Subject: Fixed-wing VTOL drone for our survey flights

Hello,

Our survey group maps river banks and dykes with small aircraft that we assemble and look after ourselves. Many sites have no strip to land on, and multicopters don't cover enough ground per battery. We need a fixed-wing VTOL tricopter drone that takes off and lands vertically and flies between on its wing. We will build twelve a year.

It must carry 0.65 kg in two sensor pods that we already own. Each pod is 40 mm wide, 150 mm long and 30 mm deep, has its own supply, and hangs from two M3 screws 30 mm apart along the flight direction. Take-off mass with the pods is 2.8 kg at most.

A flight has three minutes of hover in all, on no more than 700 W, and at least 20 minutes of forward flight. Full thrust must stay above 1.3 times the weight until landing. The structure must take 3 g in gusts and turns.

Assembled, it has to fit a 1.7 m wide trailer bay. For the van it must come apart into pieces no longer than 1 m, with one hand tool. A damaged wing has to be changed in the field in the same way. Batteries are swapped without tools.

We keep our autopilot board (30.5 mm square hole pattern, M3, nine outputs) and our four-cell lithium chargers, 16.8 V.

We fly in dry weather from 0 to 40 °C, off short grass or a mat. The airframe may reach 60 °C in a parked van; batteries travel separately.

Please send us your proposal for the layout.

Regards,
Head of flight operations

## Design

**Hover sets the mass**

The brief allows 2.8 kg, but 700 W in hover is the tighter limit. I expect 45 A at 14.4 V, or 648 W, for 2.5 kg on three 8-inch propellers. Hover power grows with mass to the power 1.5, so 2.8 kg would take about 770 W. I therefore design for 2.5 kg: 1.85 kg of wired aircraft and 0.65 kg of pods. Seven-inch propellers would need about 8/7 of the power, 740 W, so they lose.

The load cases are 24.5 N of weight, 14 N from each rotor at full throttle on a charged pack, and 3 g on the wing.

**Which rotors tilt**

Three fixed lift rotors with a fourth motor for cruise would be simple. The extra motor, propeller, spinner and controller weigh about 65 g, a tenth of the payload, and yaw in hover would still need something that tilts. Instead the front pair tilt from forward to 105°, and the rear rotor stays upright and stops in cruise. Three motors, two tilts, two ailerons and two tail surfaces use exactly nine outputs.

In hover the front shafts stand 149 mm ahead of the main spar and the rear shaft 331 mm behind it. With the centre of gravity on the spar, the rear rotor carries 24.5 × 149/480 = 7.6 N and each front one 8.4 N. The battery lies in the nose to put the balance there, and the pods hang astride the spar, so the aircraft balances with or without them.

The front pair turn opposite ways. That leaves the rear rotor's 0.15 N m, which the front pair cancel by tilting about 2.5° against each other, at 205 mm from the centre line.

**A wing on carbon**

The wing spans 1,502 mm and has about 0.22 m² with the centre section. At a lift coefficient of 1.2 it stalls near 12 m/s.

At 3 g each half lifts 36.8 N at about 319 mm from the centre line, or 11.7 N m. One 8 × 6 mm carbon tube runs through the body into both wings. Its section modulus is 34.4 mm³, so it sees at most 340 MPa. A 6 × 4 mm tube would see 690 MPa, too near the compressive strength of such tube.

The tube ends at station 440. Beyond it, two 2 mm carbon rods 7 mm apart carry the bending: 1.6 N m gives 229 N in each, or 73 MPa. A 4 mm tube behind them completes the frame.

**Shells for twelve aircraft**

Moulded composite shells would need a set of moulds for every segment, which twelve aircraft don't justify. I print the shells in PA12 powder. That also builds ribs, hinge knuckles, servo bays and clips into the skin.

Our printer needs walls above 0.7 mm, so wing skins are 0.72 mm and body skins 0.74 mm, stiffened by a shallow triangular grid at 30 mm pitch. Each closed shell needs windows or holes for the powder. Wing segments stand on end in the printer, so that every layer is a true section.

Each half wing has four segments. Clips hold them while epoxy is injected round the rods, in 20 mm sleeves at the segment ends. From 20 to 60 °C the nylon pulls on the carbon with an estimated 1.1 kN. Over 500 mm² of bond that is 2.2 MPa.

**Wings that come off with one screw**

The wing slides onto the dry main tube, its electrical plug mates in the last few millimetres, and one M3 screw from below locks it.

The rotor twists this joint with 14 N × 149 mm = 2.1 N m. The main and rear spars alone are only 60 mm apart. A key in the wing's nose, 108 mm ahead of the rear spar, shares the twist with it, at about 19 N each. Loaded at its tip, 6 mm out, the 4 × 3 mm key sees 19 MPa. The plug floats 0.5 mm, so its pins carry no flight load.

**The tilting heads**

A linkage from a servo deep in the nacelle would add two joints with play. Here the servo lies on the pivot and turns the motor's yoke directly; the yoke's other leg runs on a 3 × 8 × 4 mm flanged ball bearing. The thrust line passes 10 mm from the pivot, so full thrust asks for 0.14 N m, and the head's weight adds about 0.02. The servo gives 0.25 N m rated and 0.5 peak. The motor's leads arch round the pivot, so that tilting only opens the arch.

**Tail and control surfaces**

A 15 × 13 mm carbon boom carries the rear motor and a V-tail. The rear rotor bends it with 14 N × 187 mm = 2.6 N m at the body, about 18 MPa. At 25 m/s the two tail panels can lift 12.6 N, 332 mm behind the body: 4.2 N m, or 29 MPa. A V-tail has two panels where a plain tail has three, and its tips rise clear of the grass. At 395 mm it is wider than our powder bed, so it is printed in two halves, screwed together round the boom.

At 25 m/s, full dynamic pressure on an aileron gives about 0.04 N m at the hinge, and slightly less on a tail surface. Their servos are rated 0.12 N m. Arm and horn are both 15 mm, so surface and servo turn alike. Four holes with 0.05 mm of play leave about 0.8° free.

An aileron grows about 1.4 mm over 40 K while the carbon-bonded wing hardly does, so it has 1 mm of room at each end.

**Pack, current and cooling**

Eight 21700 cells in a four-cell pack hold 14.4 V × 8.4 Ah = 121 Wh in 620 g. Hover takes 15 A a motor and full throttle about 27 A, against 45 A controllers and a 90 A pack. A hard spin-up takes 38 A a motor, 114 A in all; the pack gives 130 A for 10 s.

Two controllers sit in the vented nacelles. The third sits on an aluminium plate in the belly, which passes its heat outside. The compass lies in a wing stub, away from the pack and its leads. The tail's leads run inside the boom.

**Order of assembly and service**

Compass and radios go into the body first, then tray and nose, the boom with its finished tail and rear motor, the boards, the belly plate and the main tube. The wings are built aside and slid on. Battery, hatch and propellers come last.

The hatch comes off by hand: squeeze its sides, lift the front, slide it forward. The battery is strapped, and its plug on top is the isolator. A tilting head draws forward out of its nacelle on a loop of spare lead, and unplugs there.

**Check against the brief**

- Payload and pods: met with a 1 mm spacer on each pod screw (not in the model yet), because the wing hangs slightly lower toward the body. 0.65 kg on two M3 inserts a side, 30 mm apart; the pods end 11 mm above the ground.
- Take-off mass, 2.8 kg: met by the mass budget, 2.5 kg.
- Bay, 1.7 m: met, 1,502 mm.
- Pieces under 1 m, one tool: met. The main tube is 880 mm, the body with boom and probe 841 mm; one hexagon key frees both wings.
- Wing change in the field: met, one screw and a self-mating plug.
- Hover under 700 W: to be tested; estimate 648 W.
- Flight time: to be tested. Three minutes of hover take 32 Wh. If two thirds of the pack is usable, 48 Wh remain, which allows about 145 W for 20 minutes.
- Thrust: to be tested. With full payload it lands by 14 V, where I expect 11.8 N a rotor. The front pair at full and the rear in balance then give 34 N, 1.4 times the weight. Air at 40 °C is 6% thinner than at 20 °C, which leaves about 1.3 and no margin; if the test confirms that, it must land at a higher voltage.
- 3 g: the carbon meets it by calculation, at 340 MPa against roughly 800 MPa for unidirectional tube in compression; the printed seats and bonds are to be tested.
- Battery without tools, autopilot pattern and outputs, 16.8 V: met.
- Temperature: the hinges have room for 60 °C; the bonds are to be tested there. The pack's sag at 0 °C and the controllers' heat at 40 °C are to be tested in flight.
- Short grass or a mat: to be tested. It stands on its belly, so grass can reach the pods and the air slots.

**What I accept**

- The printed airframe weighs about 750 g, because of the least wall.
- There are no legs. With the front rotors forward, their blades reach 26 mm below the belly, so a tilt that fails before landing costs propellers. Under power they would also throw splinters, so before release the autopilot must be set up and tested to glide in then, with both heads forward and all rotors braked. A head jammed part way can't do that; its case must be worked out too. The glide takes a stretch of open grass, and the height needed to break off a landing is to be tested.
- It can't hover on two rotors. If one fails, 2.5 kg comes down, so before release the autopilot must be set up and tested to stop the other two, and a circle worked out from hover height, wind and the speed gained before the wing carries, outside which everyone must stay. That may rule out the tightest sites. Whether yours have room for the circle and the glide is a question to you, still unanswered. The model still lacks both of these autopilot settings, the circle and an answer to a jammed head.
- The tilt joints are unsealed, which dry weather allows.
- A broken wing segment costs the half wing, because the segments are bonded.

design.py (build123d, millimetres) builds the pieces and their assembly, and ends with product, the parts list, where each made piece names the folder of its shop programs. Its other words: bodies: what moves as one, the first standing still; joins: how the copies of a body hold; joints: a tree, each at 0 in the pose drawn; loops: pins that close a linkage; cables: drawn only; order: each copy with the way it comes from, and how far; show: about six seconds of the product at work; yearly: how many are made in a year; spec: the ratings, loads, sizes and flows of such a product; drives: what moves each axis; tools: tool points with their payload; balances: it walks, flies, swims or balances. Part 1 of 4:

FILE: design.py
"""A printed tilt-rotor tricopter with a fixed wing.

x runs along the right wing, y toward the nose, z up. The datum is the root's trailing edge on the centre line, and the belly is z = 0.
Skin pieces are built about that datum, right-hand side; the others about their own axis or mounting face.
"""
import math
from functools import cache

from build123d import *


# ---------------------------------------------------------------- skins
SKIN = 0.72
BODY_SKIN, NACELLE_SKIN = 0.74, 0.75
CONE_SKIN, CONE_ROWS = 0.85, 4  # the fuselage's first rows, round the boom's socket
RIB, GRID_Y = 0.72, 42  # triangular grid inside every skin: its width and first line
GRID_PITCH = 30
GRID_DEPTH, BODY_GRID_DEPTH = 1.4, 2  # from the outside
EDGE, CAMBER, INCIDENCE = 0.9, 0.028, 2.5  # trailing edge
SEAMS = (97, 230, 417, 607)
ROOT_GAP, ROOT_GAP_DEEP, ROOT_GAP_BACK = 0.8, 1, 14  # the open line where a wing comes off
TIP_STEP, TIP_STEP_Y = 1.5, 96  # ahead of this the tip's seam steps inboard
HINGE_Y, HINGE_Z = 35, 48.5

# Wing rows: station, leading edge, trailing edge, thickness, rise.
CENTRE = [(-24, 238, -19, 33, 0), (-12, 238, -19, 33, 0), (0, 238, -19, 33, 0), (11, 238, -17, 33, 0),
          (21, 237, -12, 33, 0), (29.5, 233.5, -8.5, 32.5, 0), (37, 224, -6.3, 31, 0),
          (44, 210, -4.8, 28.6, 0), (53, 197.5, -3.7, 26.2, 0), (65, 187.5, -3, 24, 0), (80, 180.5, -2.5, 22.3, 0), (SEAMS[0], 177, -2, 21.5, 0)]
PANEL = [CENTRE[-1], (SEAMS[1], 170, 2, 20.2, 0), (SEAMS[2], 155, 10, 17.4, 0), (SEAMS[3], 137, 22, 13.8, 0)]
TIP = [PANEL[-1], (627, 134.5, 23.3, 13.3, 1), (647, 130.5, 24.6, 12.7, 4), (667, 125, 25.6, 11.9, 9), (686, 118, 26, 11, 15.3), (703, 110.5, 25.6, 10.1, 22.6),
       (718, 102, 24, 9.1, 30.2), (730, 93.5, 21, 8.1, 37), (739, 85, 17.5, 7, 42.6),
       (745.5, 76, 14.8, 5.6, 47), (749.5, 66, 14, 3.8, 49.8), (751, 56, 15, 1.8, 51)]
TAIL = [(-8, -285, -428, 15.4, 0), (180, -370, -442, 8.2, 0)]
TAIL_TIP = [TAIL[-1], (190, -374.7, -442.8, 7.7, 0), (199.5, -380.5, -443.5, 7.1, 0), (207.5, -388.5, -444.1, 6.3, 0), (213.5, -398.5, -444.5, 5.2, 0),
            (217.5, -411, -444.8, 3.7, 0), (220, -425, -445, 1.8, 0)]
# Fuselage rows: y, half width, keel, crown, fullness below and above
POD = [(-22, 9, 31, 49, 2, 2, 0), (-11, 12, 29.5, 49.7, 2, 2, 0), (5, 18, 26, 51, 2.2, 2, 0),
       (27, 25.5, 16.5, 53.2, 2.6, 2.4, 0.02), (55, 32, 6, 56.5, 3.2, 3.2, 0.06),
       (85, 35.5, 1, 61, 3.8, 4.4, 0.09), (115, 36.7, 0.1, 66.5, 4, 5.4, 0.1),
       (145, 37, 0, 72, 4, 6, 0.1), (175, 37, 0, 76.5, 4, 6, 0.1), (205, 37, 0, 80.3, 4, 6, 0.1),
       (235, 36.8, 0.2, 83, 4, 6, 0.1), (262, 36.2, 1.2, 84, 4, 6, 0.1), (285, 35.2, 3.8, 82, 3.8, 6, 0.09), (304, 33.4, 8, 76.5, 3.5, 5.8, 0.07),
       (319, 30.3, 13.3, 69, 3.2, 5.3, 0.05), (331, 25.8, 18.8, 61, 2.9, 4.5, 0.03),
       (340.5, 19.3, 24.5, 53, 2.6, 3.5, 0.01), (346.5, 11.8, 29.8, 46.2, 2.2, 2.6, 0),
       (349.5, 4, 35, 41, 2, 2, 0)]
# Nacelle rows: y, half width, bottom, top.
NACELLE_X, NACELLE_CORNER = 205, 5
NACELLE = [(12, 16, 44.6, 46.8), (36, 17.5, 47, 57.5), (63, 18, 49, 68), (92, 18, 49.8, 77),
           (121, 18, 49, 83.8), (150, 18, 47.2, 88.4), (182, 18, 48.3, 91), (218, 18, 53, 92),
           (255, 18, 57.5, 92)]
NACELLE_FACE = NACELLE[-1][0]
BLEND = [(23.5, 0), (21.5, 0.8), (19.8, 2), (18.4, 3.8), (17, 6.6)]  # fillet to the wing: distance from the nacelle's middle, swell

# ---------------------------------------------------------------- hatch and nose
HATCH_HALF, HATCH_BACK, HATCH_CORNER, HATCH_GAP, SHELF, RIM = 45, 91, 8, 0.3, 4, 1.2
PARTING = [(80, 60), (175, 60), (235, 54), (262, 45), (282, 32), (300, 28), (360, 28)]  # y, z
NOSE_BACK = 168
# Squeezing the hatch's sides frees its four front clips; lifted there, it slides forward off the rear pair.
# Their catches stand further in than the shelf, so that the barbs then rise past it.
HATCH_CLIPS = [(106, HATCH_HALF - SHELF - 1.5, 54, 63), (243, 31, 47, 58), (305, 27, 23, 34)]  # y, catch edge x, catch z, root z
NOSE_SCREW_X, NOSE_SCREW_Z, NOSE_LUG = 28, 48, 3
KEEL_PIN_X, KEEL_PIN_Z, KEEL_PIN_D = 9, 4.4, 3
NOSE_FRAME, LAST_FRAME = GRID_Y + 5 * GRID_PITCH, GRID_Y + 9 * GRID_PITCH + RIB / 2
STRINGER_ZS, STRINGER_BACK = (16, 27), 86  # along the body's sides, where a hand holds it
SIDE_X = 26  # where the grid of crown and belly gives way to that of the sides
FRAME_THICK, FRAME_EDGE = 1, [(20, 6), (27, 9), (31.5, 17), (30.5, 44), (33, 46.5)]  # two frames from the keel up the sides: x, z of their inner edge
PITOT_Z, PITOT_SEAT, PITOT_LENGTH, PITOT_D = 38, 338, 58, 3
PITOT_NOSE, PITOT_TIP, PITOT_HUB, NIPPLE_D, NIPPLE_LONG, STATIC_NIPPLE = 3, 1.8, (6, 8), 2, 6, 11
PITOT_BORES = (0.9, 1.4, 2.4)  # the inner tube's bore and outside, and the outer tube's bore
STATIC_HOLE, STATIC_BEHIND = 0.6, 12  # four holes round the probe, and how far behind its tip

# ---------------------------------------------------------------- carbon, joints and clips
PLAY, LEAD_IN = 0.3, 0.4
END_PLAY, SPAR_PLUG = 4, 12  # beyond a spar's free end: the prints' scatter, and nylon's shrinking in the cold
MAIN_Y, MAIN_Z, MAIN_D, MAIN_BORE, MAIN_END = 122, 53.7, 8, 6, 440
CAP_Y, CAP_ZS, CAP_D, CAP_SPAN = 102, (50, 57), 2, (103, 626)
REAR_Y, REAR_Z, REAR_D, REAR_BORE, REAR_SPAN = 62, 51, 4, 3, (51, 626)
RECESS, END_RIB, MID_RIB = 4, 1, 185
BOND, BOND_WEB, GLUE_PORT, WITNESS = 20, 1, 3, 1.5  # the sleeves in which caps and rear spar are bonded, and their two holes in the underside
TIP_SEATS = SEAMS[3] + BOND
GUIDE_XS, GUIDE_LONG, FUNNEL = (153, MID_RIB, 300, 346, 487, 534), 2.4, (6.6, 1.4)  # the rear spar's guides between the sleeves; their mouth and its depth
CHANNEL_MOUTH = 0.85  # the open side of a rod's channel, in rod diameters
POSTS = [(58, 66), (80, 85), (98.5, 106), (115.5, 128.5)]  # what stands between an end rib's windows
DUCT, DUCT_BEHIND = 8, 16  # square cable duct, and its middle behind the leading edge
CLIP_WIDE, CLIP_THICK, BARB, CLIP_PLAY = 5, 0.9, 0.7, 0.2
CLIP_EDGES, RELEASE_HOLE = [(POSTS[1][0], 1), (POSTS[2][1], -1)], 3  # the posts' edges that a joint's clips hook over, and which way
TAB_YS, BOSSES = (69, 92, 112), [POSTS[0], POSTS[3]]
ROOT_WEB = (POSTS[0][0], POSTS[3][1])  # where a wing comes off, both end ribs are closed from spar to spar, to carry the nacelle's torque
WEB_HOLE = (82, 52.5)  # y, z of the powder's way out through the wing's closed rib
KEY_Y, KEY_Z, KEY, KEY_TAPER, KEY_SEAT = 170, 52.5, (6, 4, 3), (1.5, 0.6), 1.5  # the key in a wing's nose: its size, its tip's length and lead-in, the wall behind it
PLUG_Y, PLUG_Z, PLUG_SIZE, PLUG_FLOAT = 151, 53.5, (10, 18, 9), 0.5
PLUG_EARS, EAR_BACK, EAR_OUT, EAR_SCREW_Z = (7.5, 30.4, 1.6), 4.5, 12.5, 48  # the wing plug's ears; their holes from its face and its middle; the screws' seat
LOCK_X, LOCK_Y, LOCK_Z, LOCK_HEAD_Z, TONGUE = 87, 134.5, 47.5, 45, (8, 5)  # the screw that locks a wing on; its tongue's width and height

# ---------------------------------------------------------------- control surfaces
HINGE_GAP, HINGE_LIP, PIN_D, PIN_HOLE = 0.5, 2.2, 1.5, 1.8
CLOSE_HOLE, KNUCKLE_LAND = 1.55, 5  # drilled holes that carry the pushrod's force; what bears at each end of a knuckle
AILERON, AILERON_KNUCKLES, AILERON_TRAVEL = (SEAMS[1], 575), [(283, 304), (406, 427), (528, 548)], 20
AILERON_END_GAP = 1  # along the hinge: the aileron grows with heat, and the wing, bonded to its carbon, hardly does
AILERON_PIN, PIN_SEAT_X = (223.5, 605.5), 222
POWDER_XS, POWDER_HOLE = (442, 562), 4.4  # ways out under the outer aileron
DOWEL, DOWEL_Y = 12, 26  # ties the aileron's halves
RUDDER, RUDDER_KNUCKLES, RUDDER_TRAVEL = (24, 230), [(46, 66), (107, 129), (174, 230)], 25
RUDDER_PIN = (1, 203)
DIHEDRAL, TAIL_Z, TAIL_HINGE_Y, TAIL_SWEEP = 26, 41, -396, 5.2
TAIL_SPAR_Y, TAIL_SPAR_D, TAIL_SPAR = 26, 3, (-1, 169)  # ahead of the hinge and along it
AILERON_LINK_X, RUDDER_LINK_X, ROD_LENGTH, ARM, AILERON_SERVO_RISE = 244, 36, 40, 15, 1.6
ROD_BEND, ROD_LEG, ROD_BESIDE = 2.3, 7.4, 3.4
SERVO_BACK, SERVO_FRONT, SERVO_THICK, SERVO_TALL, SERVO_SHOULDER = 5.5, 18, 8, 17, 3
COVER_SCREWS, COVER_SEAT = [(23.2, 6), (-1.5, 10)], -5

# ---------------------------------------------------------------- boom
BOOM_Z, BOOM_D, BOOM_BORE, BOOM = 40, 15, 13, (-337, 40)
BOOM_SCREW_Y, BOOM_SCREW_Z = 22, 25.5
CROSS_SCREW_Y, CROSS_SCREW_X, CROSS_INSERT_X, HUB_SLIT = -318, 9, -11.6, 0.5
HUB_FRONT, HUB_MOUTH, HUB_R, HUB_TIP = -287, 8.8, 11.2, -378
HUB_WALL = 1.2  # where the boom's socket lies inside a tail panel
TAIL_CLIP_Y = -381
KEEL_SCREW_YS, KEEL_SCREW_Z, KEEL_HALF = (-303, -330), 25, 4.2
REAR_ROTOR_Y, PEDESTAL = -209, 22
WIRE_HOLE_Y, WIRE_HOLE, GROMMET = -184, (14, 6.4), 0.7
CLAMP_Z, CLAMP_HALF = -12.5, 5
MOUNT_PIN, MOUNT_PIN_SEAT = (2, 20), 1.97  # ISO 2338, pressed through the mount and the boom

# ---------------------------------------------------------------- rotors and tilting heads
MOTOR_D, MOTOR_TALL, MOTOR_BOLTS, MOTOR_PLATE = 29, 21, 19, 3
STATOR_Z, BEARING_ZS, LEAD_Z = 8.5, (1.2, 13), 4.5
MOTOR_VENT_R, MOTOR_VENT, WASHER_SEAT, WASHER_THICK = 9.6, (7, 4.4), 7.2, 0.5
PROP_Z, PROP_HUB, SPINNER_Z, SPINNER_TALL = 24.5, 7, 22, 24.5
PROP_PITCH = 127
BLADE = [(4, 8, 4), (12, 9.5, 3.2), (20, 14.5, 2.7), (30, 19.5, 2.4), (44, 21.5, 2.1), (60, 19.5, 1.7),
         (75, 16, 1.3), (88, 12, 1), (97, 8.5, 0.8), (101.5, 5, 0.6)]  # radius, chord, thickness
BLADE_SECTION = [(-0.5, -0.1), (-0.15, 0.42), (0.2, 0.6), (0.44, 0.3), (0.5, -0.05), (0.42, -0.3), (0.1, -0.4), (-0.5, -0.25)]  # parts of chord and thickness
PROP_ANGLES = (46, 22, 5)
PIVOT_AHEAD, PIVOT_Z, TILT = 6, 86, 105
MOTOR_AHEAD, MOTOR_BELOW, YOKE_HALF, LEG_INSIDE, LEG_R = 11, 10, 15.5, 12.4, 5.5
TILT_SERVO = (-7, 10, 5, 18)  # its faces along the pivot, half thickness, reach below
BEARING_SEAT = 7.97  # presses on an F693 bearing, 3 x 8 x 4
LUG_X, LUG_Z, HORN_X = 6, -20.8, 13.6
HORN_THICK, HORN_WIDE, HORN_BACK, HORN_REACH, HORN_DROOP = 3, 6, 2, 7.5, 50
SOCKET_HALF, SOCKET_ZS, SOCKET_DEEP = 16, (-25.5, 4.5), 14  # the nacelle's mouth, about the pivot
HEAD_SCREW_X, HEAD_SCREW_Y, HEAD_SCREW_Z = 8, -14, -28
TONGUE_Z, TONGUE_ESC_Y, LEAD_SLOT_X, LEAD_SLOT_Z = -23.9, -42, 11.6, -12.7
SERVO_LEAD_X, SERVO_LEAD_Z, LOOP_X = -3, -14, 26.5  # the tilt servo's lead, and the arch of the motor's leads

# ---------------------------------------------------------------- equipment
TRAY_Z, TRAY_THICK, TRAY_HALF, TRAY_ENDS, RAIL_Z = 9, 1.2, 23.4, (93, 276), 13.5
BODY_BOSSES, NOSE_BOSSES = [(19.5, 108), (19.5, 143)], [(19.5, 182), (19.5, 254)]
# The pack is two cells long (140.4), with 3.6 for bus strips, insulators and wrap and 10 for its protection board and fuse.
BATTERY, BATTERY_CORNER, BATTERY_Y = (44, 154, 44), 10.8, 231  # puts the centre of gravity on the main spar, at 24% of the mean chord
STRAP_YS, STRAP_WIDE = (166, 266), 14
SADDLE_PITCH, SADDLE_Z, TRAY_WINDOWS = 9, 19, [(175, 213), (219, 257)]  # two saddles lie within each strap
STOP_XS, STOP_THICK, STOP_GUSSET = (10, 19), 1.2, 18  # the pack's forward stop in the nose, and its gussets
BOARD, BOARD_Y, BOARD_Z, STACK_Y, STACK, STACK_HOLE = (50, 64, 1.6), 120, 20, 114, 30.5, 3.2  # the 30.5 mm flight-controller pattern
BOARD_CORNER, PACK_HOLE, FEED_HOLE = 5, 4.4, 2.5
STANDOFF, STANDOFF_STUD, STANDOFF_TAPPED, DAMPER = 8, 5, 6, 7
ESC, BULLET = (28, 14, 6), (4.4, 14)
FEED_BULLET_X, SERVO_PLUG, SERVO_PLUG_X = 4.2, (2.7, 20, 8), 3  # on a front speed controller: two feeds behind it, two plugs on top
BULLETS = [(-11, -4.6), (-11, 0), (-11, 4.6), (11.5, -3.5), (11.5, 3.5)]  # on the rear speed controller: three phases, two feeds
COOLER, COOLER_CORNER, COOLER_LEDGE, COOLER_Y, COOLER_Z, COOLER_SLOPE = (38, 44, 1), 5, 2, 69, 7.2, 10
COOLER_SCREWS, COOLER_HOLE = [(0, 18.5), (0, -18.5)], 2.5
COOLER_VENTS, COOLER_VENT = [(9.5, -13), (-9.5, -13)], (12, 3)
PAYLOAD_X, PAYLOAD_PITCH, PAYLOAD_Z, PAYLOAD_BOSS, POD_DEEP = 62, 30, 42, 6.5, 30  # two hard points under each wing stub, astride the main spar
XT90_Y, XT90, XT90_GRIP, XT90_PITCH, PLUG_PAD = 188, (10.3, 21.5, 21), 12, 11, 1.2  # XT90 plug, and the pad under it
GPS_Y, GPS_Z, GPS_D, GPS_TALL = 228, 67, 42, 10
HATCH_PLUG, HATCH_PLUG_IN, HATCH_PLUG_Z = (12, 9, 3.4), 4, 70
SENSOR_Y, SENSOR_Z, SENSOR_SCREW_X = 292, 68, 8.5
SENSOR_PORTS, SENSOR_PORT_AHEAD, SENSOR_PORT_BELOW = (0, 3.2), 10, 5  # x of its total and its static port
RECEIVER, RADIO, COMPASS = (20, 13, 4), (26, 18, 6), (12, 10, 3)
RADIO_X, RADIO_Y, COMPASS_X, COMPASS_Y = 68, 92, -77, 77  # on a shelf in each wing stub, far from the pack and its leads
STUB_SHELF, STUB_SHELF_Z = (55, 83, 72, 101), 48.5
FENCE_YS, FENCE_Z = (208, 232), 31
SWITCH_X, SWITCH_Y, SWITCH_Z, SWITCH_D, SWITCH_TALL = 23.5, 38, 28, 8, 10  # sunk in the left side, under the wing and behind the payload
# Where the leads meet the power board, from its middle.
PADS = {"battery+": (20, 26.4), "battery-": (20, 17.8), "right+": (0.5, 28), "right-": (0.5, 21.5),
        "rear+": (-7, 28), "rear-": (-7, 21.5), "left+": (-14.5, 28), "left-": (-14.5, 21.5),
        "right wing": (21.5, -6), "left wing": (-21.5, -6), "right tail": (5.5, -28),
        "left tail": (-5.5, -28), "rear signal": (-21.3, 19), "autopilot": (0, 14.5)}

HALF_BOLTS = MOTOR_BOLTS / 2 / math.sqrt(2)
BOLTS = [(i * HALF_BOLTS, j * HALF_BOLTS) for i in (1, -1) for j in (1, -1)]
STACK_SPOTS = [(i * STACK / 2, STACK_Y + j * STACK / 2) for i in (1, -1) for j in (1, -1)]
TRAY_SCREWS = [(s * x, y) for x, y in BODY_BOSSES + NOSE_BOSSES for s in (1, -1)]
PAYLOAD_YS = (MAIN_Y - PAYLOAD_PITCH / 2, MAIN_Y + PAYLOAD_PITCH / 2)
EAR_SPOTS = [(SEAMS[0] + EAR_BACK, PLUG_Y + way * EAR_OUT) for way in (1, -1)]
BATTERY_BACK, BATTERY_FRONT = BATTERY_Y - BATTERY[1] / 2 - PLAY, BATTERY_Y + BATTERY[1] / 2 + PLAY
PIVOT_Y = NACELLE_FACE + PIVOT_AHEAD
BOTTOM, TOP = (Align.CENTER, Align.CENTER, Align.MIN), (Align.CENTER, Align.CENTER, Align.MAX)

# Frames of the hinges and servos: X along the hinge, Y forward, Z up.
TAIL_PANEL = Pos(0, 0, TAIL_Z) * Rot(0, -DIHEDRAL, 0)
WING_HINGE = Pos(0, HINGE_Y, HINGE_Z)
TAIL_HINGE = TAIL_PANEL * Pos(0, TAIL_HINGE_Y, 0) * Rot(0, 0, -TAIL_SWEEP)
WING_BAY = WING_HINGE * Pos(AILERON_LINK_X, math.sqrt(ROD_LENGTH**2 - AILERON_SERVO_RISE**2), AILERON_SERVO_RISE)
TAIL_BAY = TAIL_HINGE * Pos(RUDDER_LINK_X, ROD_LENGTH, 0)
BELLY = Pos(0, COOLER_Y, COOLER_Z) * Rot(-COOLER_SLOPE, 0, 0)  # the cooling plate's seat
HORN = Rot(-HORN_DROOP, 0, 0)  # Y along the tilt servo's horn


# ================================================================ plain shapes
def block(x0, x1, y0=-600, y1=600, z0=-100, z1=250):
    return Solid.make_box(abs(x1 - x0), abs(y1 - y0), abs(z1 - z0), Plane((min(x0, x1), min(y0, y1), min(z0, z1))))


def rod(d, a, b, d_end=None):
    """A cylinder, or a cone, from the point a to the point b."""
    way = Vector(b) - Vector(a)
    plane = Plane(origin=a, z_dir=way)
    return Solid.make_cone(d / 2, d_end / 2, way.length, plane) if d_end and abs(d_end - d) > 0.01 else Solid.make_cylinder(d / 2, way.length, plane)


def along_x(d, x0, x1, y=0, z=0, d_end=None):
    return rod(d, (x0, y, z), (x1, y, z), d_end)


def along_y(d, y0, y1, x=0, z=0):
    return rod(d, (x, y0, z), (x, y1, z))


def along_z(d, z0, z1, x=0, y=0):
    return rod(d, (x, y, z0), (x, y, z1))


def lead_in(d, mouth, way):
    """The chamfer at the mouth of a bore that runs in along way."""
    return rod(d + 4 * LEAD_IN, Vector(mouth) - Vector(way) * LEAD_IN, Vector(mouth) + Vector(way) * 2 * LEAD_IN, d - 2 * LEAD_IN)


def prism(points, way):
    return Solid.extrude(Face(Wire.make_polygon(points)), way)


def slab(wide, long, corner, z0, z1):
    with BuildPart() as p:
        with BuildSketch(Plane.XY.offset(z0)):
            RectangleRounded(wide, long, corner)
        extrude(amount=z1 - z0)
    return p.part


def placed(frame, shapes):
    return [frame * shape for shape in shapes]


def other_hand(piece):
    with BuildPart() as p:
        add(piece.mirror(Plane.YZ))
    return p.part


def both_hands(half, other=None):
    """A right half and its mirror image; other is mirrored in its place where the left half differs."""
    with BuildPart() as p:
        add(half.fuse((other or half).mirror(Plane.YZ), glue=True))
    return p.part


# ================================================================ the outer form, and the forms that hollow it
OUTER, INNER, CORE = range(3)  # outside of the skin, inside of the skin, crest of the ribs
STEPS, INNER_STEPS, HOOP_STEPS = 6, 8, 16  # spline spans on each side of a wing section, outside and inside, and round half the fuselage


def half_depth(thick, f):
    """Half the thickness of a NACA four-digit section at the fraction f of its chord."""
    return 5 * thick * (0.2969 * math.sqrt(f) - 0.126 * f - 0.3516 * f**2 + 0.2843 * f**3 - 0.1036 * f**4) + EDGE / 2 * f


def cambered(row, y):
    """Height of the wing's mean line, which passes through the aileron hinge at every station."""
    _, le, te, _, rise = row
    arch = lambda at: CAMBER * (le - te) * (f := (le - at) / (le - te)) * (1 - f) * (4.9 - 2 * f)
    return HINGE_Z + rise + (y - HINGE_Y) * math.tan(math.radians(INCIDENCE)) + arch(y) - arch(HINGE_Y)


def symmetric(row, y):
    return 0


def row_at(rows, x):
    a, b = next((pair for pair in zip(rows, rows[1:]) if x <= pair[1][0]), rows[-2:])
    return [u + (v - u) * (x - a[0]) / (b[0] - a[0]) for u, v in zip(a, b)]


def depth_at(rows, x, y):
    _, le, te, thick, _ = row_at(rows, x)
    return half_depth(thick, (le - y) / (le - te))


def last_fraction(thick, least):
    """The part of a section's chord behind which less than least is left to each side."""
    return max(k / 1000 for k in range(300, 1001) if half_depth(thick, k / 1000) >= least)


def foil(row, line, sunk=0, least=0):
    """Points of a wing section, from the lower trailing edge round the nose. It is thinner by sunk, and ends where less than least is left."""
    x, le, te, thick, _ = row
    end = last_fraction(thick, least)
    points = []
    for k in range(-STEPS, STEPS + 1):
        f = end * (k / STEPS) ** 2
        y = le - (le - te) * f - 1.5 * sunk * max(1 - f / 0.3, 0) ** 2
        points.append(Vector(x, y, line(row, y) + math.copysign(half_depth(thick, f) * (1 - sunk / half_depth(thick, max(f, 0.3))), k)))
    return points


def spline(points, tangents=None):
    return Edge.make_spline(points, tangents, parameters=list(range(len(points))), scale=False)


def on_skin_curve(row, line, least):
    """Points of a wing section's outer curve itself, so that the wall under it comes out even."""
    curve, end = spline(foil(row, line)).geom_adaptor(), math.sqrt(last_fraction(row[3], least))
    return [Vector(curve.Value(STEPS * (1 + end * k / INNER_STEPS))) for k in range(-INNER_STEPS, INNER_STEPS + 1)]


def hoop(row):
    """Points of the right half of a fuselage section, from crown to keel."""
    y, half, keel, crown, below, above, lean = row
    points = []
    for k in range(HOOP_STEPS + 1):
        c, s = math.sin(k * math.pi / HOOP_STEPS), math.cos(k * math.pi / HOOP_STEPS)
        n = below + (above - below) * (1 + s) / 2
        r = (abs(c) ** n + abs(s) ** n) ** (-1 / n)
        points.append(Vector(half * r * c * (1 - lean * r * s), y, (keel + crown) / 2 + (crown - keel) / 2 * r * s))
    return points


def moved_in(rings, depth, nose=0):
    """The points of a loft's sections, moved square to its surface; the one on a leading edge goes further by nose."""
    step = lambda items, i: (items[max(i - 1, 0)], items[min(i + 1, len(items) - 1)])
    out = []
    for j, ring in enumerate(rings):
        before, after = step(rings, j)
        out.append([p - (step(ring, k)[1] - step(ring, k)[0]).cross(after[k] - before[k]).normalized() * (depth + nose * (k == INNER_STEPS))
                    for k, p in enumerate(ring)])
    return out


def in_section(outside, inside):
    """The point in the plane of its own section that lies as deep under the surface as inside does."""
    shift = inside - outside
    flat = Vector(0, shift.Y, shift.Z)
    return outside + flat * (shift.length / flat.length) ** 2


def lofted(rings, tangents=lambda ring: None):
    wires = [Wire([spline(r, tangents(r)), Edge.make_line(r[-1], r[0])]) for r in rings]
    return Solid.make_loft(wires, ruled=len(wires) == 2)


def wing_sections(rows, layer, line=cambered, skin=SKIN, grid=GRID_DEPTH):
    if layer == OUTER:
        return [foil(r, line) for r in rows]
    if layer == CORE:
        return [foil(r, line, grid, grid + 0.3) for r in rows]
    outside = [on_skin_curve(r, line, skin + 0.3) for r in rows]
    return [list(map(in_section, outside[j], ring)) if j in (0, len(rows) - 1) or line == symmetric else ring
            for j, ring in enumerate(moved_in(outside, skin, 0.15))]


def wing_form(rows, layer, **walls):
    return lofted(wing_sections(rows, layer, **walls))


def pod_form(layer):
    outside = [hoop(r) for r in POD]
    cone, rest = (moved_in(outside, (0, skin, BODY_GRID_DEPTH)[layer]) for skin in (CONE_SKIN, BODY_SKIN))
    rings = cone[:CONE_ROWS] + rest[CONE_ROWS : (None, -1, -3)[layer]]
    rings[0] = [Vector(p.X, POD[0][0], p.Z) for p in rings[0]]
    rings[-1] = [Vector(p.X, min(q.Y for q in rings[-1]), p.Z) for p in rings[-1]]
    rings = [[Vector(p.X * (0 < k < HOOP_STEPS), p.Y, p.Z) for k, p in enumerate(r)] for r in rings]
    return lofted(rings, lambda r: [Vector(r[1].X, 0, 0), Vector(-r[-2].X, 0, 0)])


@cache
def fuselage_form(layer):
    """Right half of the fuselage, blended into the wing's centre section."""
    with BuildPart() as p:
        add(wing_form([*CENTRE, row_at(PANEL, 115), row_at(PANEL, 135)], layer, skin=BODY_SKIN, grid=BODY_GRID_DEPTH))
        add(block(0, SEAMS[0] + 3 * layer), mode=Mode.INTERSECT)
        add(pod_form(layer))
    return p.part


def nacelle_form(wall=0):
    with BuildPart() as p:
        for k, (y, half, bottom, top) in enumerate(NACELLE):
            before, after = NACELLE[max(k - 1, 0)], NACELLE[min(k + 1, len(NACELLE) - 1)]
            floor, roof = (wall * math.hypot(1, (after[i] - before[i]) / (after[0] - before[0])) for i in (2, 3))
            with BuildSketch(Plane.XZ.offset(-y)):
                with Locations((NACELLE_X, (bottom + floor + top - roof) / 2)):
                    RectangleRounded(2 * (half - wall), top - bottom - floor - roof, min(NACELLE_CORNER, 0.42 * (top - bottom)) - wall)
        loft()
    return p.part


def nacelle_blend(side, wall=0):
    """The fillet between a side of the nacelle and the wing; it fades toward the trailing edge and under the nose."""
    share = [0, 0, 0, 0, 0, 0.4, 0.95, 1, 1, 1, 0.85, 0.3, 0]
    rings = []
    for out, swell in BLEND:
        ring = foil(row_at(PANEL, NACELLE_X + side * (out - 0.8 * wall)), cambered, least=2)
        normals = [(ring[min(k + 1, 2 * STEPS)] - ring[max(k - 1, 0)]).cross(Vector(1, 0, 0)).normalized() for k in range(len(ring))]
        rings.append([p + n * (swell * s - 0.4 - wall) for p, n, s in zip(ring, normals, share)])
    return lofted(rings)


@cache
def tail_form(layer):
    """A straight panel and its round tip."""
    rings = wing_sections([TAIL[0], *TAIL_TIP[: (None, 4, 3)[layer]]], layer, symmetric)
    return TAIL_PANEL * lofted(rings[:2]).fuse(lofted(rings[1:]), glue=True)


def rib_grid(x0, x1, y0, y1, first=GRID_Y):
    """Walls on a triangular grid, standing between x0 and x1 and from y0 to y1; first is the y of one of its lines."""
    side, radius = 2 * GRID_PITCH / math.sqrt(3), 2 * GRID_PITCH / 3 - RIB
    rows = range(math.floor((y0 - first) / GRID_PITCH), math.ceil((y1 - first) / GRID_PITCH))
    columns = range(math.floor(2 * x0 / side), math.ceil(2 * x1 / side) + 1)
    with BuildSketch(Plane.XY.offset(-20)) as grid:
        with Locations(((x0 + x1) / 2, (y0 + y1) / 2)):
            Rectangle(x1 - x0, y1 - y0)
        with Locations(*(Pos(i * side / 2, first + GRID_PITCH * (j + (1 if (i + j) % 2 else 2) / 3)) * Rot(0, 0, 90 if (i + j) % 2 else -90)
                         for i in columns for j in rows)):
            RegularPolygon(radius, 3, mode=Mode.SUBTRACT)
    return [Solid.extrude(face, (0, 0, 150)) for face in grid.faces()]


def nose_grid(y0, y1):
    """Upright walls for crown and belly, and level ones for the steep sides."""
    return [*rib_grid(-5, SIDE_X + 1, y0, y1), *placed(Pos(SIDE_X + 20, 0, 0) * Rot(0, 90, 0), rib_grid(-90, 0, y0, y1))]


def ribbed_room(inner, core, walls, solid):
    """The air inside a skin. The core cuts the walls down to shallow ribs; solid is what else stands inside."""
    with BuildPart() as ribs:
        add(walls)
        add(core, mode=Mode.SUBTRACT)
    with BuildPart() as room:
        add(inner)
        add([ribs.part, *solid], mode=Mode.SUBTRACT)
    return max(room.solids(), key=lambda s: s.volume)  # closed crumbs between the ribs print solid


def clip(catch, way, over, length):
    """A snap arm that comes along way from its root, length behind the edge at catch, and hooks BARB past that edge toward over."""
    catch, way, over = Vector(catch), Vector(way), Vector(over)
    outline = [(-length - 1, 1), (-length, 1), (-length, -0.1), (CLIP_PLAY, -0.1), (CLIP_PLAY, BARB),
               (0.9, BARB), (3, -0.2), (3, -0.1 - CLIP_THICK), (-length - 1, -0.1 - CLIP_THICK)]
    wide = way.cross(over) * CLIP_WIDE
    return prism([catch + way * a + over * b - wide / 2 for a, b in outline], wide)


# ================================================================ features of the wing joints
def rib_at(seam, side):
    """The two faces of the recessed end rib on that side of a seam."""
    return sorted((seam + side * RECESS, seam + side * (RECESS + END_RIB)))


def rib_posts(x0, x1, posts=POSTS):
    return [block(x0, x1, y0, y1, 30, 75) for y0, y1 in posts]


def spar_bosses(seam, side):
    """Long seats for both spar tubes, which also butt against the next segment."""
    return rib_posts(seam - side, seam + side * (RECESS + END_RIB), BOSSES)


def flanges(seam, side, back=-20):
    """Walls that thicken the lip where two segments butt, behind and ahead of the spars."""
    x0, x1 = seam - side, seam + side * (RECESS + END_RIB)
    return [block(x0, x1, back, BOSSES[0][0] + 1), block(x0, x1, BOSSES[1][1] - 1, 190)]


def duct_at(seam):
    row = row_at(PANEL, seam)
    return row[1] - DUCT_BEHIND, cambered(row, row[1] - DUCT_BEHIND)


def duct_mouth(seam, side):
    (y, z), r = duct_at(seam), DUCT / 2 + RIB
    return [block(*rib_at(seam, side), y - r, y + r, 30, 75), block(seam + side, seam + side * (RECESS + 0.5), y - r, y + r, z - r, z + r)]


def duct_hole(seam):
    (y, z), r = duct_at(seam), DUCT / 2
    return block(seam - 6, seam + 6, y - r, y + r, z - r, z + r)


def round_plug(x0, x1, grown):
    _, wide, high = PLUG_SIZE
    return block(x0, x1, PLUG_Y - wide / 2 - grown, PLUG_Y + wide / 2 + grown, PLUG_Z - high / 2 - grown, PLUG_Z + high / 2 + grown)


def plug_sleeve(side, long, grown):
    half = PLUG_SIZE[1] / 2 + grown
    return [block(*rib_at(SEAMS[0], side), PLUG_Y - half, PLUG_Y + half, 30, 75), round_plug(SEAMS[0], SEAMS[0] + side * long, grown)]


def plug_pocket():
    """The wing's plug floats in here, so that no flight load passes through its pins. A shoulder pushes it home as the wing goes on,
    and two screws that stand free in its ears pull it out of the socket as the wing comes off. The leads' connectors pass the throat one by one."""
    back, (long, wide, thick) = SEAMS[0] + PLUG_SIZE[0], PLUG_EARS
    half = wide / 2 + 2 * PLUG_FLOAT
    return [round_plug(SEAMS[0] - 1, back + PLAY, PLUG_FLOAT), round_plug(SEAMS[0], back + 2, -0.7),
            block(SEAMS[0] - 1, SEAMS[0] + long + 2 * PLUG_FLOAT, PLUG_Y - half, PLUG_Y + half, PLUG_Z - PLUG_FLOAT, PLUG_Z + thick + PLUG_FLOAT),
            *(hole for at in EAR_SPOTS for hole in (along_z(1.7, 30, EAR_SCREW_Z + 10.2, *at), along_z(4.6, 30, EAR_SCREW_Z, *at)))]


def lock_tongue():
    """Reaches into the body, low beside the main spar, and takes the wing screw."""
    (wide, high), tip = TONGUE, LOCK_X - 4.5
    outline = [(tip, LOCK_Z + 0.8), (tip + 1.5, LOCK_Z), (SEAMS[0] + 1, LOCK_Z), (SEAMS[0] + 1, 43.9), (SEAMS[0] + 12, 43.9),
               (SEAMS[0] + RECESS + END_RIB, LOCK_Z + high), (tip, LOCK_Z + high)]
    return prism([(x, LOCK_Y - wide / 2, z) for x, z in outline], (0, wide, 0)) - along_z(4, LOCK_Z - 1, LOCK_Z + high + 1, LOCK_X, LOCK_Y)


def nose_key():
    """Reaches into the body ahead of the plug, and keeps the leading edges level when the rotor twists the wing. It enters before the plug's pins do."""
    (long, wide, high), (taper, less) = KEY, KEY_TAPER
    with BuildPart() as p:
        with BuildSketch(Plane.YZ.offset(SEAMS[0] + 1)):
            with Locations((KEY_Y, KEY_Z)):
                Rectangle(wide, high)
        extrude(amount=-long - 1)
        tip = p.faces().sort_by(Axis.X)[0]
        chamfer(tip.edges(), less, taper, reference=tip)
    return p.part


def key_slot():
    """Close above and below the key; along the chord the spars alone set the wing."""
    long, wide, high = KEY
    y, z = wide / 2 + PLUG_FLOAT, (high + PLAY) / 2
    return block(SEAMS[0] - long - 1, SEAMS[0] + 1, KEY_Y - y, KEY_Y + y, KEY_Z - z, KEY_Z + z)


def key_seat(side):
    """The nose is solid from the seam to the end rib on that side."""
    return block(SEAMS[0] - side, SEAMS[0] + side * (RECESS + END_RIB), KEY_Y - KEY[1] / 2 - PLUG_FLOAT - KEY_SEAT, 190, 30, 75)


def channel(d, x0, x1, y, z=0, shut=(0, 0)):
    """Guides a carbon rod and keeps it from buckling. It is open aft but for shut at each end, so that the powder comes out."""
    mouth = CHANNEL_MOUTH * d / 2
    return along_x(d + PLAY + 2 * RIB, x0, x1, y, z) - block(x0 + shut[0], x1 - shut[1], y - d - 1, y - RIB, z - mouth, z + mouth)


def spar_web(x0, x1):
    """The shear web, with a channel for each spar cap."""
    return [block(x0, x1, CAP_Y - RIB / 2, CAP_Y + RIB / 2, 30, 65), *(channel(CAP_D, x0, x1, CAP_Y, z) for z in CAP_ZS)]


def glue_ports(x, way, grown=0):
    """From the underside into the middle of the sleeves that begin at x, and a witness hole near their end. The caps' port passes both sides of the lower cap."""
    return [along_z(d + 2 * grown, 30, top + grown, x + way * at, y)
            for y, top in ((REAR_Y, REAR_Z), (CAP_Y, CAP_ZS[1])) for d, at in ((GLUE_PORT, BOND / 2), (WITNESS, BOND - 2.5))]


def bond_seats(x, way):
    """A closed sleeve round each cap and the rear spar, on webs to both skins."""
    end = x + way * BOND
    return [along_x(REAR_D + PLAY + 2 * RIB, x, end, REAR_Y, REAR_Z), *(along_x(CAP_D + PLAY + 2 * RIB, x, end, CAP_Y, z) for z in CAP_ZS),
            *(block(x, end, y - BOND_WEB / 2, y + BOND_WEB / 2, 30, top) for y, top in ((REAR_Y, 60), (CAP_Y, 65))), *glue_ports(x, way, RIB)]


def guide(x):
    """A post with an eye for the rear spar."""
    return [block(x, x + RIB, REAR_Y - 2.5, REAR_Y + 2.5, 30, 60), along_x(FUNNEL[0] + 1, x, x + GUIDE_LONG, REAR_Y, REAR_Z)]


def funnel(x):
    """The mouth of the guide at x; it looks outboard."""
    (mouth, deep), face = FUNNEL, x + GUIDE_LONG
    flare = (mouth - REAR_D - PLAY) / deep
    return along_x(mouth + flare, face + 1, face - deep - 0.5, REAR_Y, REAR_Z, REAR_D + PLAY - flare / 2)


def rod_lead_ins(cap_x, rear_x, way):
    return [lead_in(REAR_D + PLAY, (rear_x, REAR_Y, REAR_Z), (way, 0, 0)), *(lead_in(CAP_D + PLAY, (cap_x, CAP_Y, z), (way, 0, 0)) for z in CAP_ZS)]


def main_lead_ins(*xs, way=1):
    return [lead_in(MAIN_D + PLAY, (x, MAIN_Y, MAIN_Z), (way, 0, 0)) for x in xs]


def rod_ways(x0, x1):
    """What carries caps and rear spar from the end rib's face at x0 to the one at x1, and what is cut out of it. The rods come in from outboard."""
    guides = [x0 + BOND, *(x for x in GUIDE_XS if x0 < x < x1)]
    return ([*bond_seats(x0, 1), *bond_seats(x1, -1), *spar_web(x0 + BOND, x1 - BOND), *(shape for x in guides for shape in guide(x))],
            [*glue_ports(x0, 1), *glue_ports(x1, -1), *map(funnel, guides)])


def spar_holes():
    return [along_x(MAIN_D + PLAY, -MAIN_END - END_PLAY, MAIN_END + END_PLAY, MAIN_Y, MAIN_Z),
            along_x(REAR_D + PLAY, REAR_SPAN[0] - END_PLAY, TIP_SEATS + PLAY, REAR_Y, REAR_Z),
            *(along_x(CAP_D + PLAY, CAP_SPAN[0] - PLAY, TIP_SEATS + PLAY, CAP_Y, z) for z in CAP_ZS)]


def root_gap():
    """The body's skin stops short of the wing's; the joint butts on the lips and bosses beneath it."""
    x0, x1 = SEAMS[0] - ROOT_GAP, SEAMS[0] + 1
    under = lofted([foil((x, *PANEL[0][1:]), cambered, ROOT_GAP_DEEP, ROOT_GAP_DEEP + 0.3) for x in (x0 - 1, x1 + 1)])
    return block(x0, x1, ROOT_GAP_BACK, 190, 30, 75) - under


def tip_step():
    return block(SEAMS[3] - TIP_STEP, SEAMS[3] + 1, TIP_STEP_Y, 190, 30, 75)


def skin_tabs(seam):
    """They keep the two skins flush."""
    row, parts = row_at(PANEL, seam), []
    for y in TAB_YS:
        for up in (1, -1):
            on_skin = lambda at: Vector(seam, at, cambered(row, at) + up * depth_at(PANEL, seam, at))
            across = on_skin(y + 2) - on_skin(y - 2)
            inward = Vector(up, 0, 0).cross(across).normalized() * -1
            lip = 0.3 - TIP_STEP * (seam == SEAMS[3] and y > TIP_STEP_Y)
            outline = [(4.5, 0.4), (lip, 0.4), (lip, SKIN + 0.2), (-2, SKIN + 0.2), (-3, SKIN + 0.4), (-3, SKIN + 1.25), (4.5, SKIN + 1.5)]
            parts.append(prism([on_skin(y - 2) + Vector(a, 0, 0) + inward * b for a, b in outline], across))
    return parts


def joint_clips(seam):
    """At a bonded seam: two clips that hook behind the next rib inboard, and the skin's tabs."""
    row, reach = row_at(PANEL, seam), 2 * RECESS + END_RIB
    return [*(clip((seam - RECESS - END_RIB, y, cambered(row, y)), (-1, 0, 0), (0, way, 0), reach) for y, way in CLIP_EDGES), *skin_tabs(seam)]


def release_holes(seam):
    """In the underside, inboard of a bonded seam: after the dry fit, a pin through each levers its clip clear."""
    return [along_z(RELEASE_HOLE, 30, cambered(row_at(PANEL, seam), y), rib_at(seam, -1)[0] - 2.5, y + 0.4 * way) for y, way in CLIP_EDGES]


# ================================================================ features of the hinges and servo bays, in their own frames
def wing_hinge_radius(x):
    return depth_at(PANEL, min(x, AILERON[1]), HINGE_Y)


def tail_hinge_radius(x):
    x = min(x, TAIL[1][0])
    return depth_at(TAIL, x, TAIL_HINGE_Y - x * math.tan(math.radians(TAIL_SWEEP)))


def wing_end_gap(x):
    """The middle knuckle locates the aileron along its pin; the other two and its ends leave it room to grow."""
    return HINGE_GAP if x in AILERON_KNUCKLES[1] else AILERON_END_GAP


def tail_end_gap(x):
    return HINGE_GAP


def barrel(radius, a, b, less=0):
    return along_x(2 * (radius(a) - less), a, b, d_end=2 * (radius(b) - less))


def between(span, knuckles):
    ends = [span[0], *(x for knuckle in knuckles for x in knuckle), span[1]]
    return [(a, b) for a, b in zip(ends[::2], ends[1::2]) if b > a]


def hinge_cut(span, knuckles, radius):
    """What a fixed surface gives up for its flap: all behind the hinge but the knuckles, and a cove between them."""
    with BuildPart() as p:
        add(block(*span, -60, 0, -15, 15))
        add([barrel(radius, a, b, HINGE_GAP) for a, b in knuckles], mode=Mode.SUBTRACT)
        for a, b in between(span, knuckles):
            add([block(a, b, -1, HINGE_LIP, -15, 15), barrel(radius, a, b)])
    return p.part


def hinge_bar(x0, x1, span, knuckles, radius):
    """Closes a fixed surface toward its flap: it carries the knuckles, and follows each cove with one wall."""
    return [block(x0, x1, -60, HINGE_LIP + RIB, -15, 15), *(barrel(radius, a - RIB, b + RIB, -RIB - 0.03) for a, b in between(span, knuckles))]


def knuckle_slots(spans):
    """Powder falls out of the pin's hole through these, underneath."""
    return [block(a + KNUCKLE_LAND, b - KNUCKLE_LAND, -0.7, 0.7, -15, 0) for a, b in spans]


def pin_holes(start, link_x, end):
    """A flap's bearings: close from its root to the horn, and easy beyond, so that it doesn't bind when the panel bends."""
    return [along_x(CLOSE_HOLE, start, link_x + 2), along_x(PIN_HOLE, link_x + 2, end)]


def flap_zone(span, knuckles, radius, gap):
    """What the flap keeps: round noses between the knuckles, and a cove behind each knuckle."""
    with BuildPart() as p:
        add(block(span[0] + gap(span[0]), span[1] - gap(span[1]), -60, 0, -15, 15))
        add([barrel(radius, a + gap(a), b - gap(b), HINGE_GAP) for a, b in between(span, knuckles)])
        for a, b in knuckles:
            add([block(a - gap(a), b + gap(b), -HINGE_LIP, 1, -15, 15), barrel(radius, a - gap(a), b + gap(b))], mode=Mode.SUBTRACT)
    return p.part


def flap_room(span, knuckles, radius, gap, link_x):
    """The flap's hollow: it reaches into each nose between two pin bearings, and leaves a rib over the horn."""
    wall = HINGE_GAP + RIB
    with BuildPart() as p:
        add(block(span[0] - 1, span[1] - gap(span[1]) - RIB, -60, -PIN_HOLE, -15, 15))
        for a, b in between(span, knuckles):
            add([block(a + 4, b - 4, -3, -RIB, -15, 15), barrel(radius, a + 4, b - 4, wall)])
        add([block(a - gap(a) - RIB, b + gap(b) + RIB, -radius(a) - RIB, 1, -15, 15) for a, b in knuckles], mode=Mode.SUBTRACT)
        add(block(link_x - 1, link_x + 1, -12, 6, -15, 15), mode=Mode.SUBTRACT)
    return p.part


def horn(x):
    """The control horn under a flap."""
    with BuildPart() as p:
        with BuildSketch(Plane.YZ.offset(x - 1)):
            Polygon((-0.6, -2), (-11, -2), (-11, -4), (-2.1, -ARM - 1.4), (2.35, -ARM + 0.8), (-0.6, -4.6), align=None)
            with Locations((0, -ARM)):
                Circle(2.5)
                Circle(CLOSE_HOLE / 2, mode=Mode.SUBTRACT)
        extrude(amount=2)
    return p.part


def bay_walls(top):
    """Ledge, pocket walls and screw bosses round a servo that lies flat, its shaft inboard."""
    return [block(-6, 27.2, -9, 21, -12, -3.1), block(-3.9, SERVO_SHOULDER + SERVO_TALL + 1, -7.4, SERVO_FRONT + 1, -5, top),
            *(along_z(5.4, -5, top, x, y) for x, y in COVER_SCREWS)]


def cover_zone(gap=0):
    return block(-5 + gap, 26.4 - gap, -8 + gap, 20 - gap, -14, -SERVO_THICK / 2)


def bay_cuts():
    """Seats of cover, servo and arm, and a way inboard that is wide enough for the lead's plug."""
    face, high = SERVO_SHOULDER, SERVO_THICK / 2 + 0.1
    return [cover_zone(), block(face - 0.1, face + SERVO_TALL + 0.1, -SERVO_BACK - 0.1, SERVO_FRONT + 0.1, -6, high), block(-3, face, -6.5, 6.5, -6, high),
            block(-7, face + 15, SERVO_FRONT - 4.5, SERVO_FRONT + 5, -3.1, high), *(along_z(1.7, -6, 2.6, x, y) for x, y in COVER_SCREWS)]


# ================================================================ wing
def collar():
    """Round the tilting head, about its pivot. The floor is hollowed from behind, between its corners and the two screws."""
    back = -PIVOT_AHEAD - SOCKET_DEEP - 1
    with BuildPart() as p:
        add(block(-SOCKET_HALF - 4, SOCKET_HALF + 4, back, 0))
        add(block(1 - SOCKET_HALF, SOCKET_HALF - 1, back, -PIVOT_AHEAD - 4, -50, SOCKET_ZS[0] - 1), mode=Mode.SUBTRACT)
        add([along_z(6.6, -50, SOCKET_ZS[0], x, HEAD_SCREW_Y) for x in (HEAD_SCREW_X, -HEAD_SCREW_X)])
    return p.part

@cache
def make_wing_root_right():
    """Wing root and nacelle in one print. Its joint to the body has no clips: only the screw in its tongue holds it on the spars."""
    rows, (x0, x1) = PANEL[:2], SEAMS[:2]
    inboard, outboard, middle = rib_at(x0, 1), rib_at(x1, -1), (MID_RIB, MID_RIB + END_RIB)
    head = Pos(NACELLE_X, PIVOT_Y, PIVOT_Z)
    tabs, (seats, ports) = [*skin_tabs(x0), lock_tongue(), nose_key()], rod_ways(inboard[0], outboard[1])
    walls = [*rib_grid(inboard[0], middle[1], GRID_Y - RIB / 2, rows[0][1] + 2), *(block(*rib, -20, 190, 30, 75) for rib in (inboard, middle, outboard)),
             *flanges(x0, 1), *flanges(x1, -1, HINGE_Y)]
    web = block(*inboard, *ROOT_WEB, 30, 75) - along_x(POWDER_HOLE, x0, inboard[1] + 1, *WEB_HOLE)
    solid = [web, key_seat(1), *rib_posts(*outboard), *rib_posts(*middle, POSTS[3:]), *seats,
             *plug_sleeve(1, PLUG_SIZE[0] + PLAY + 1, PLUG_FLOAT + RIB), *(along_z(6.4, 30, 75, *at) for at in EAR_SPOTS),
             *duct_mouth(x1, -1), *tabs, *spar_bosses(x0, 1), *spar_bosses(x1, -1),
             along_x(MAIN_D + PLAY + 2 * RIB, middle[0], outboard[1], MAIN_Y, MAIN_Z),  # keeps the aileron's lead out of the main spar's way
             block(x1 - 1, x1 + 1, -20, HINGE_Y + 5), block(PIN_SEAT_X - 1.5, x1, HINGE_Y - 2.5, HINGE_Y + 2.5),  # closed end beside the aileron, seat of the hinge pin
             head * collar()]
    inner = wing_form(rows, INNER).fuse(nacelle_form(NACELLE_SKIN)).fuse(nacelle_blend(1, NACELLE_SKIN), nacelle_blend(-1, NACELLE_SKIN))
    with BuildPart() as mouth:
        with BuildSketch(Plane.XZ.offset(-NACELLE_FACE - 1)):
            with Locations((NACELLE_X, PIVOT_Z + sum(SOCKET_ZS) / 2)):
                RectangleRounded(2 * SOCKET_HALF, SOCKET_ZS[1] - SOCKET_ZS[0], 3.5)
        extrude(amount=SOCKET_DEEP + 1)
        with BuildSketch(Plane.XZ.offset(-NACELLE_FACE)):
            with Locations((NACELLE_X, PIVOT_Z + sum(SOCKET_ZS) / 2 - 0.3)):
                RectangleRounded(2 * SOCKET_HALF - 2, SOCKET_ZS[1] - SOCKET_ZS[0] - 1.4, 3)
        extrude(amount=SOCKET_DEEP + 3)
        for x in (HEAD_SCREW_X, -HEAD_SCREW_X):
            add(placed(head, [along_z(2.5, HEAD_SCREW_Z - 1, SOCKET_ZS[0] + 1, x, HEAD_SCREW_Y),
                              along_z(4.8, HEAD_SCREW_Z - 5, HEAD_SCREW_Z, x, HEAD_SCREW_Y)]))
    vents = [block(NACELLE_X + x - 1.5, NACELLE_X + x + 1.5, 185, 199, 44, 54) for x in (-7, 0, 7)]  # cooling air leaves underneath
    with BuildPart() as p:
        add([wing_form(rows, OUTER), nacelle_form()])
        add([nacelle_blend(1), nacelle_blend(-1)])
        add(tabs)
        add([mouth.part, *vents, *spar_holes(), *plug_pocket(), duct_hole(x1), *release_holes(x1), *ports, *rod_lead_ins(outboard[1], x1, -1),
             *main_lead_ins(x0, middle[0]), WING_HINGE * along_x(CLOSE_HOLE, PIN_SEAT_X, x1 + 1)], mode=Mode.SUBTRACT)
        add(ribbed_room(inner, wing_form(rows, CORE), walls, solid), mode=Mode.SUBTRACT)
    return p.part


def hinged_segment(rows, more, cuts):
    """A wing segment that carries an aileron; more is what else stands inside it, cuts what else is taken out."""
    x0, x1 = rows[0][0], rows[1][0]
    inboard, outboard, clips = rib_at(x0, 1), rib_at(x1, -1), joint_clips(x0)
    span, (seats, ports) = (AILERON[0] - 1, AILERON[1]), rod_ways(inboard[0], outboard[1])
    walls = [*rib_grid(inboard[0], outboard[1], GRID_Y - RIB / 2, rows[0][1] + 2), block(*inboard, -20, 190, 30, 75), block(*outboard, -20, 190, 30, 75)]
    solid = [*rib_posts(*inboard), *rib_posts(*outboard), *seats, *duct_mouth(x0, 1), *clips, *more,
             *placed(WING_HINGE, hinge_bar(x0 - 1, x1 + 1, span, AILERON_KNUCKLES, wing_hinge_radius))]
    with BuildPart() as p:
        add(wing_form(rows, OUTER))
        add(WING_HINGE * hinge_cut(span, AILERON_KNUCKLES, wing_hinge_radius), mode=Mode.SUBTRACT)
        add([*spar_holes(), *ports, *rod_lead_ins(outboard[1], outboard[1], -1), duct_hole(x0), *release_holes(x1),
             WING_HINGE * along_x(PIN_HOLE, x0 - 1, x1 + 1), *cuts], mode=Mode.SUBTRACT)
        add(placed(WING_HINGE, knuckle_slots([*AILERON_KNUCKLES[::2], (AILERON[1], SEAMS[3])])), mode=Mode.SUBTRACT)
        add(clips)
        add(ribbed_room(wing_form(rows, INNER), wing_form(rows, CORE), walls, solid), mode=Mode.SUBTRACT)
    return p.part


@cache
def make_inner_wing_right():
    return hinged_segment(PANEL[1:3], [*placed(WING_BAY, bay_walls(5)), *spar_bosses(SEAMS[1], 1), *duct_mouth(SEAMS[2], -1)],
                          [*placed(WING_BAY, bay_cuts()), duct_hole(SEAMS[2]), *main_lead_ins(SEAMS[1], rib_at(SEAMS[2], -1)[0])])


@cache
def make_outer_wing_right():
    x0, x1 = rib_at(SEAMS[2], 1)[0], MAIN_END + END_PLAY + 1
    spar_end = [along_x(MAIN_D + 2, x0, x1, MAIN_Y, MAIN_Z), block(x0, x1, MAIN_Y - RIB / 2, MAIN_Y + RIB / 2, 30, 75)]  # a blind seat, on a web to both skins
    return hinged_segment(PANEL[2:], spar_end, [tip_step(), *main_lead_ins(x0)])


@cache
def make_wing_tip_right():
    x0, inboard, clips = SEAMS[3], rib_at(SEAMS[3], 1), joint_clips(SEAMS[3])
    rows = [row_at(PANEL, x0 - 40), row_at(PANEL, x0 - 20), *TIP]
    walls = [*rib_grid(inboard[0], TIP[6][0] + 4, GRID_Y - RIB / 2, TIP[0][1] + 2), block(*inboard, -20, 190, 30, 75)]
    solid = [*rib_posts(*inboard), *bond_seats(x0, 1), *clips,
             block(TIP[9][0] - 1.5, TIP[-1][0]), block(x0 - 1, inboard[1], -20, HINGE_Y + 3)]  # the solid end, and a stop for the hinge pin
    with BuildPart() as p:
        add(wing_form(rows, OUTER))
        add(block(rows[0][0] - 1, x0) - tip_step(), mode=Mode.SUBTRACT)
        add([*spar_holes()[1:], *glue_ports(x0, 1), *rod_lead_ins(x0, x0, 1)], mode=Mode.SUBTRACT)
        add(clips)
        add(ribbed_room(wing_form(rows[:12], INNER), wing_form(rows[:10], CORE), walls, solid), mode=Mode.SUBTRACT)
    return p.part


def aileron_half(rows):
    dowel_z = cambered(PANEL[2], DOWEL_Y)
    with BuildPart() as room:
        add(wing_form(rows, INNER))
        add(WING_HINGE * flap_room(AILERON, AILERON_KNUCKLES, wing_hinge_radius, wing_end_gap, AILERON_LINK_X), mode=Mode.INTERSECT)
        add(block(SEAMS[2] - 7.5, SEAMS[2] + 7.5, DOWEL_Y - 2, HINGE_Y), mode=Mode.SUBTRACT)
    with BuildPart() as p:
        add(wing_form(rows, OUTER))
        add(WING_HINGE * flap_zone(AILERON, AILERON_KNUCKLES, wing_hinge_radius, wing_end_gap), mode=Mode.INTERSECT)
        add(room.part, mode=Mode.SUBTRACT)
        if rows[0][0] < AILERON_LINK_X:
            add(WING_HINGE * horn(AILERON_LINK_X))
        else:
            add([WING_HINGE * along_z(POWDER_HOLE, -8, 0, x, -3.6) for x in POWDER_XS], mode=Mode.SUBTRACT)
        add([*placed(WING_HINGE, pin_holes(AILERON_PIN[0], AILERON_LINK_X, AILERON_PIN[1])),
             along_x(2.2, SEAMS[2] - DOWEL / 2 - PLAY, SEAMS[2] + DOWEL / 2 + PLAY, DOWEL_Y, dowel_z)], mode=Mode.SUBTRACT)
    return p.part


@cache
def make_inner_aileron_right():
    return aileron_half(PANEL[1:3])


@cache
def make_outer_aileron_right():
    return aileron_half(PANEL[2:])


def servo_cover(outer, inner, bay):
    """Flush with the underside. Its rim lies on the bay's ledge, and a rib on the servo."""
    middle = SERVO_SHOULDER + SERVO_TALL / 2
    with BuildPart() as hollow:
        add(inner)
        add(bay * Pos(0, 0, 1) * cover_zone(1.4), mode=Mode.INTERSECT)
        add(placed(bay, [block(middle, middle + 1), *(along_z(6.2, -15, 0, *at) for at in COVER_SCREWS)]), mode=Mode.SUBTRACT)
    with BuildPart() as p:
        add(outer)
        add(bay * cover_zone(0.2), mode=Mode.INTERSECT)
        add(hollow.part, mode=Mode.SUBTRACT)
        add(bay * block(-1.6, 1.6, -6.5, 6.5, -15, 0), mode=Mode.SUBTRACT)
        for x, y in COVER_SCREWS:
            add(placed(bay, [along_z(2.5, -15, 0, x, y), along_z(4.5, -15, COVER_SEAT, x, y)]), mode=Mode.SUBTRACT)
    return p.part


@cache
def make_wing_servo_cover_right():
    return servo_cover(wing_form(PANEL[1:3], OUTER), wing_form(PANEL[1:3], INNER), WING_BAY)


# ================================================================ tail
def tail_hub():
    with BuildPart() as p:
        with BuildSketch(Plane.XY.offset(BOOM_Z)):
            with BuildLine():
                Polyline((2, HUB_TIP), (0, HUB_TIP), (0, HUB_FRONT), (HUB_MOUTH, HUB_FRONT))
                TangentArc((HUB_R, HUB_FRONT - 22), (HUB_MOUTH, HUB_FRONT), tangent=(0, 1))
                Line((HUB_R, HUB_FRONT - 22), (HUB_R, CROSS_SCREW_Y - 6))
                TangentArc((HUB_R, CROSS_SCREW_Y - 6), (2, HUB_TIP), tangent=(0, -1))
            make_face()
        revolve(axis=Axis((0, 0, BOOM_Z), (0, 1, 0)))
    return p.part
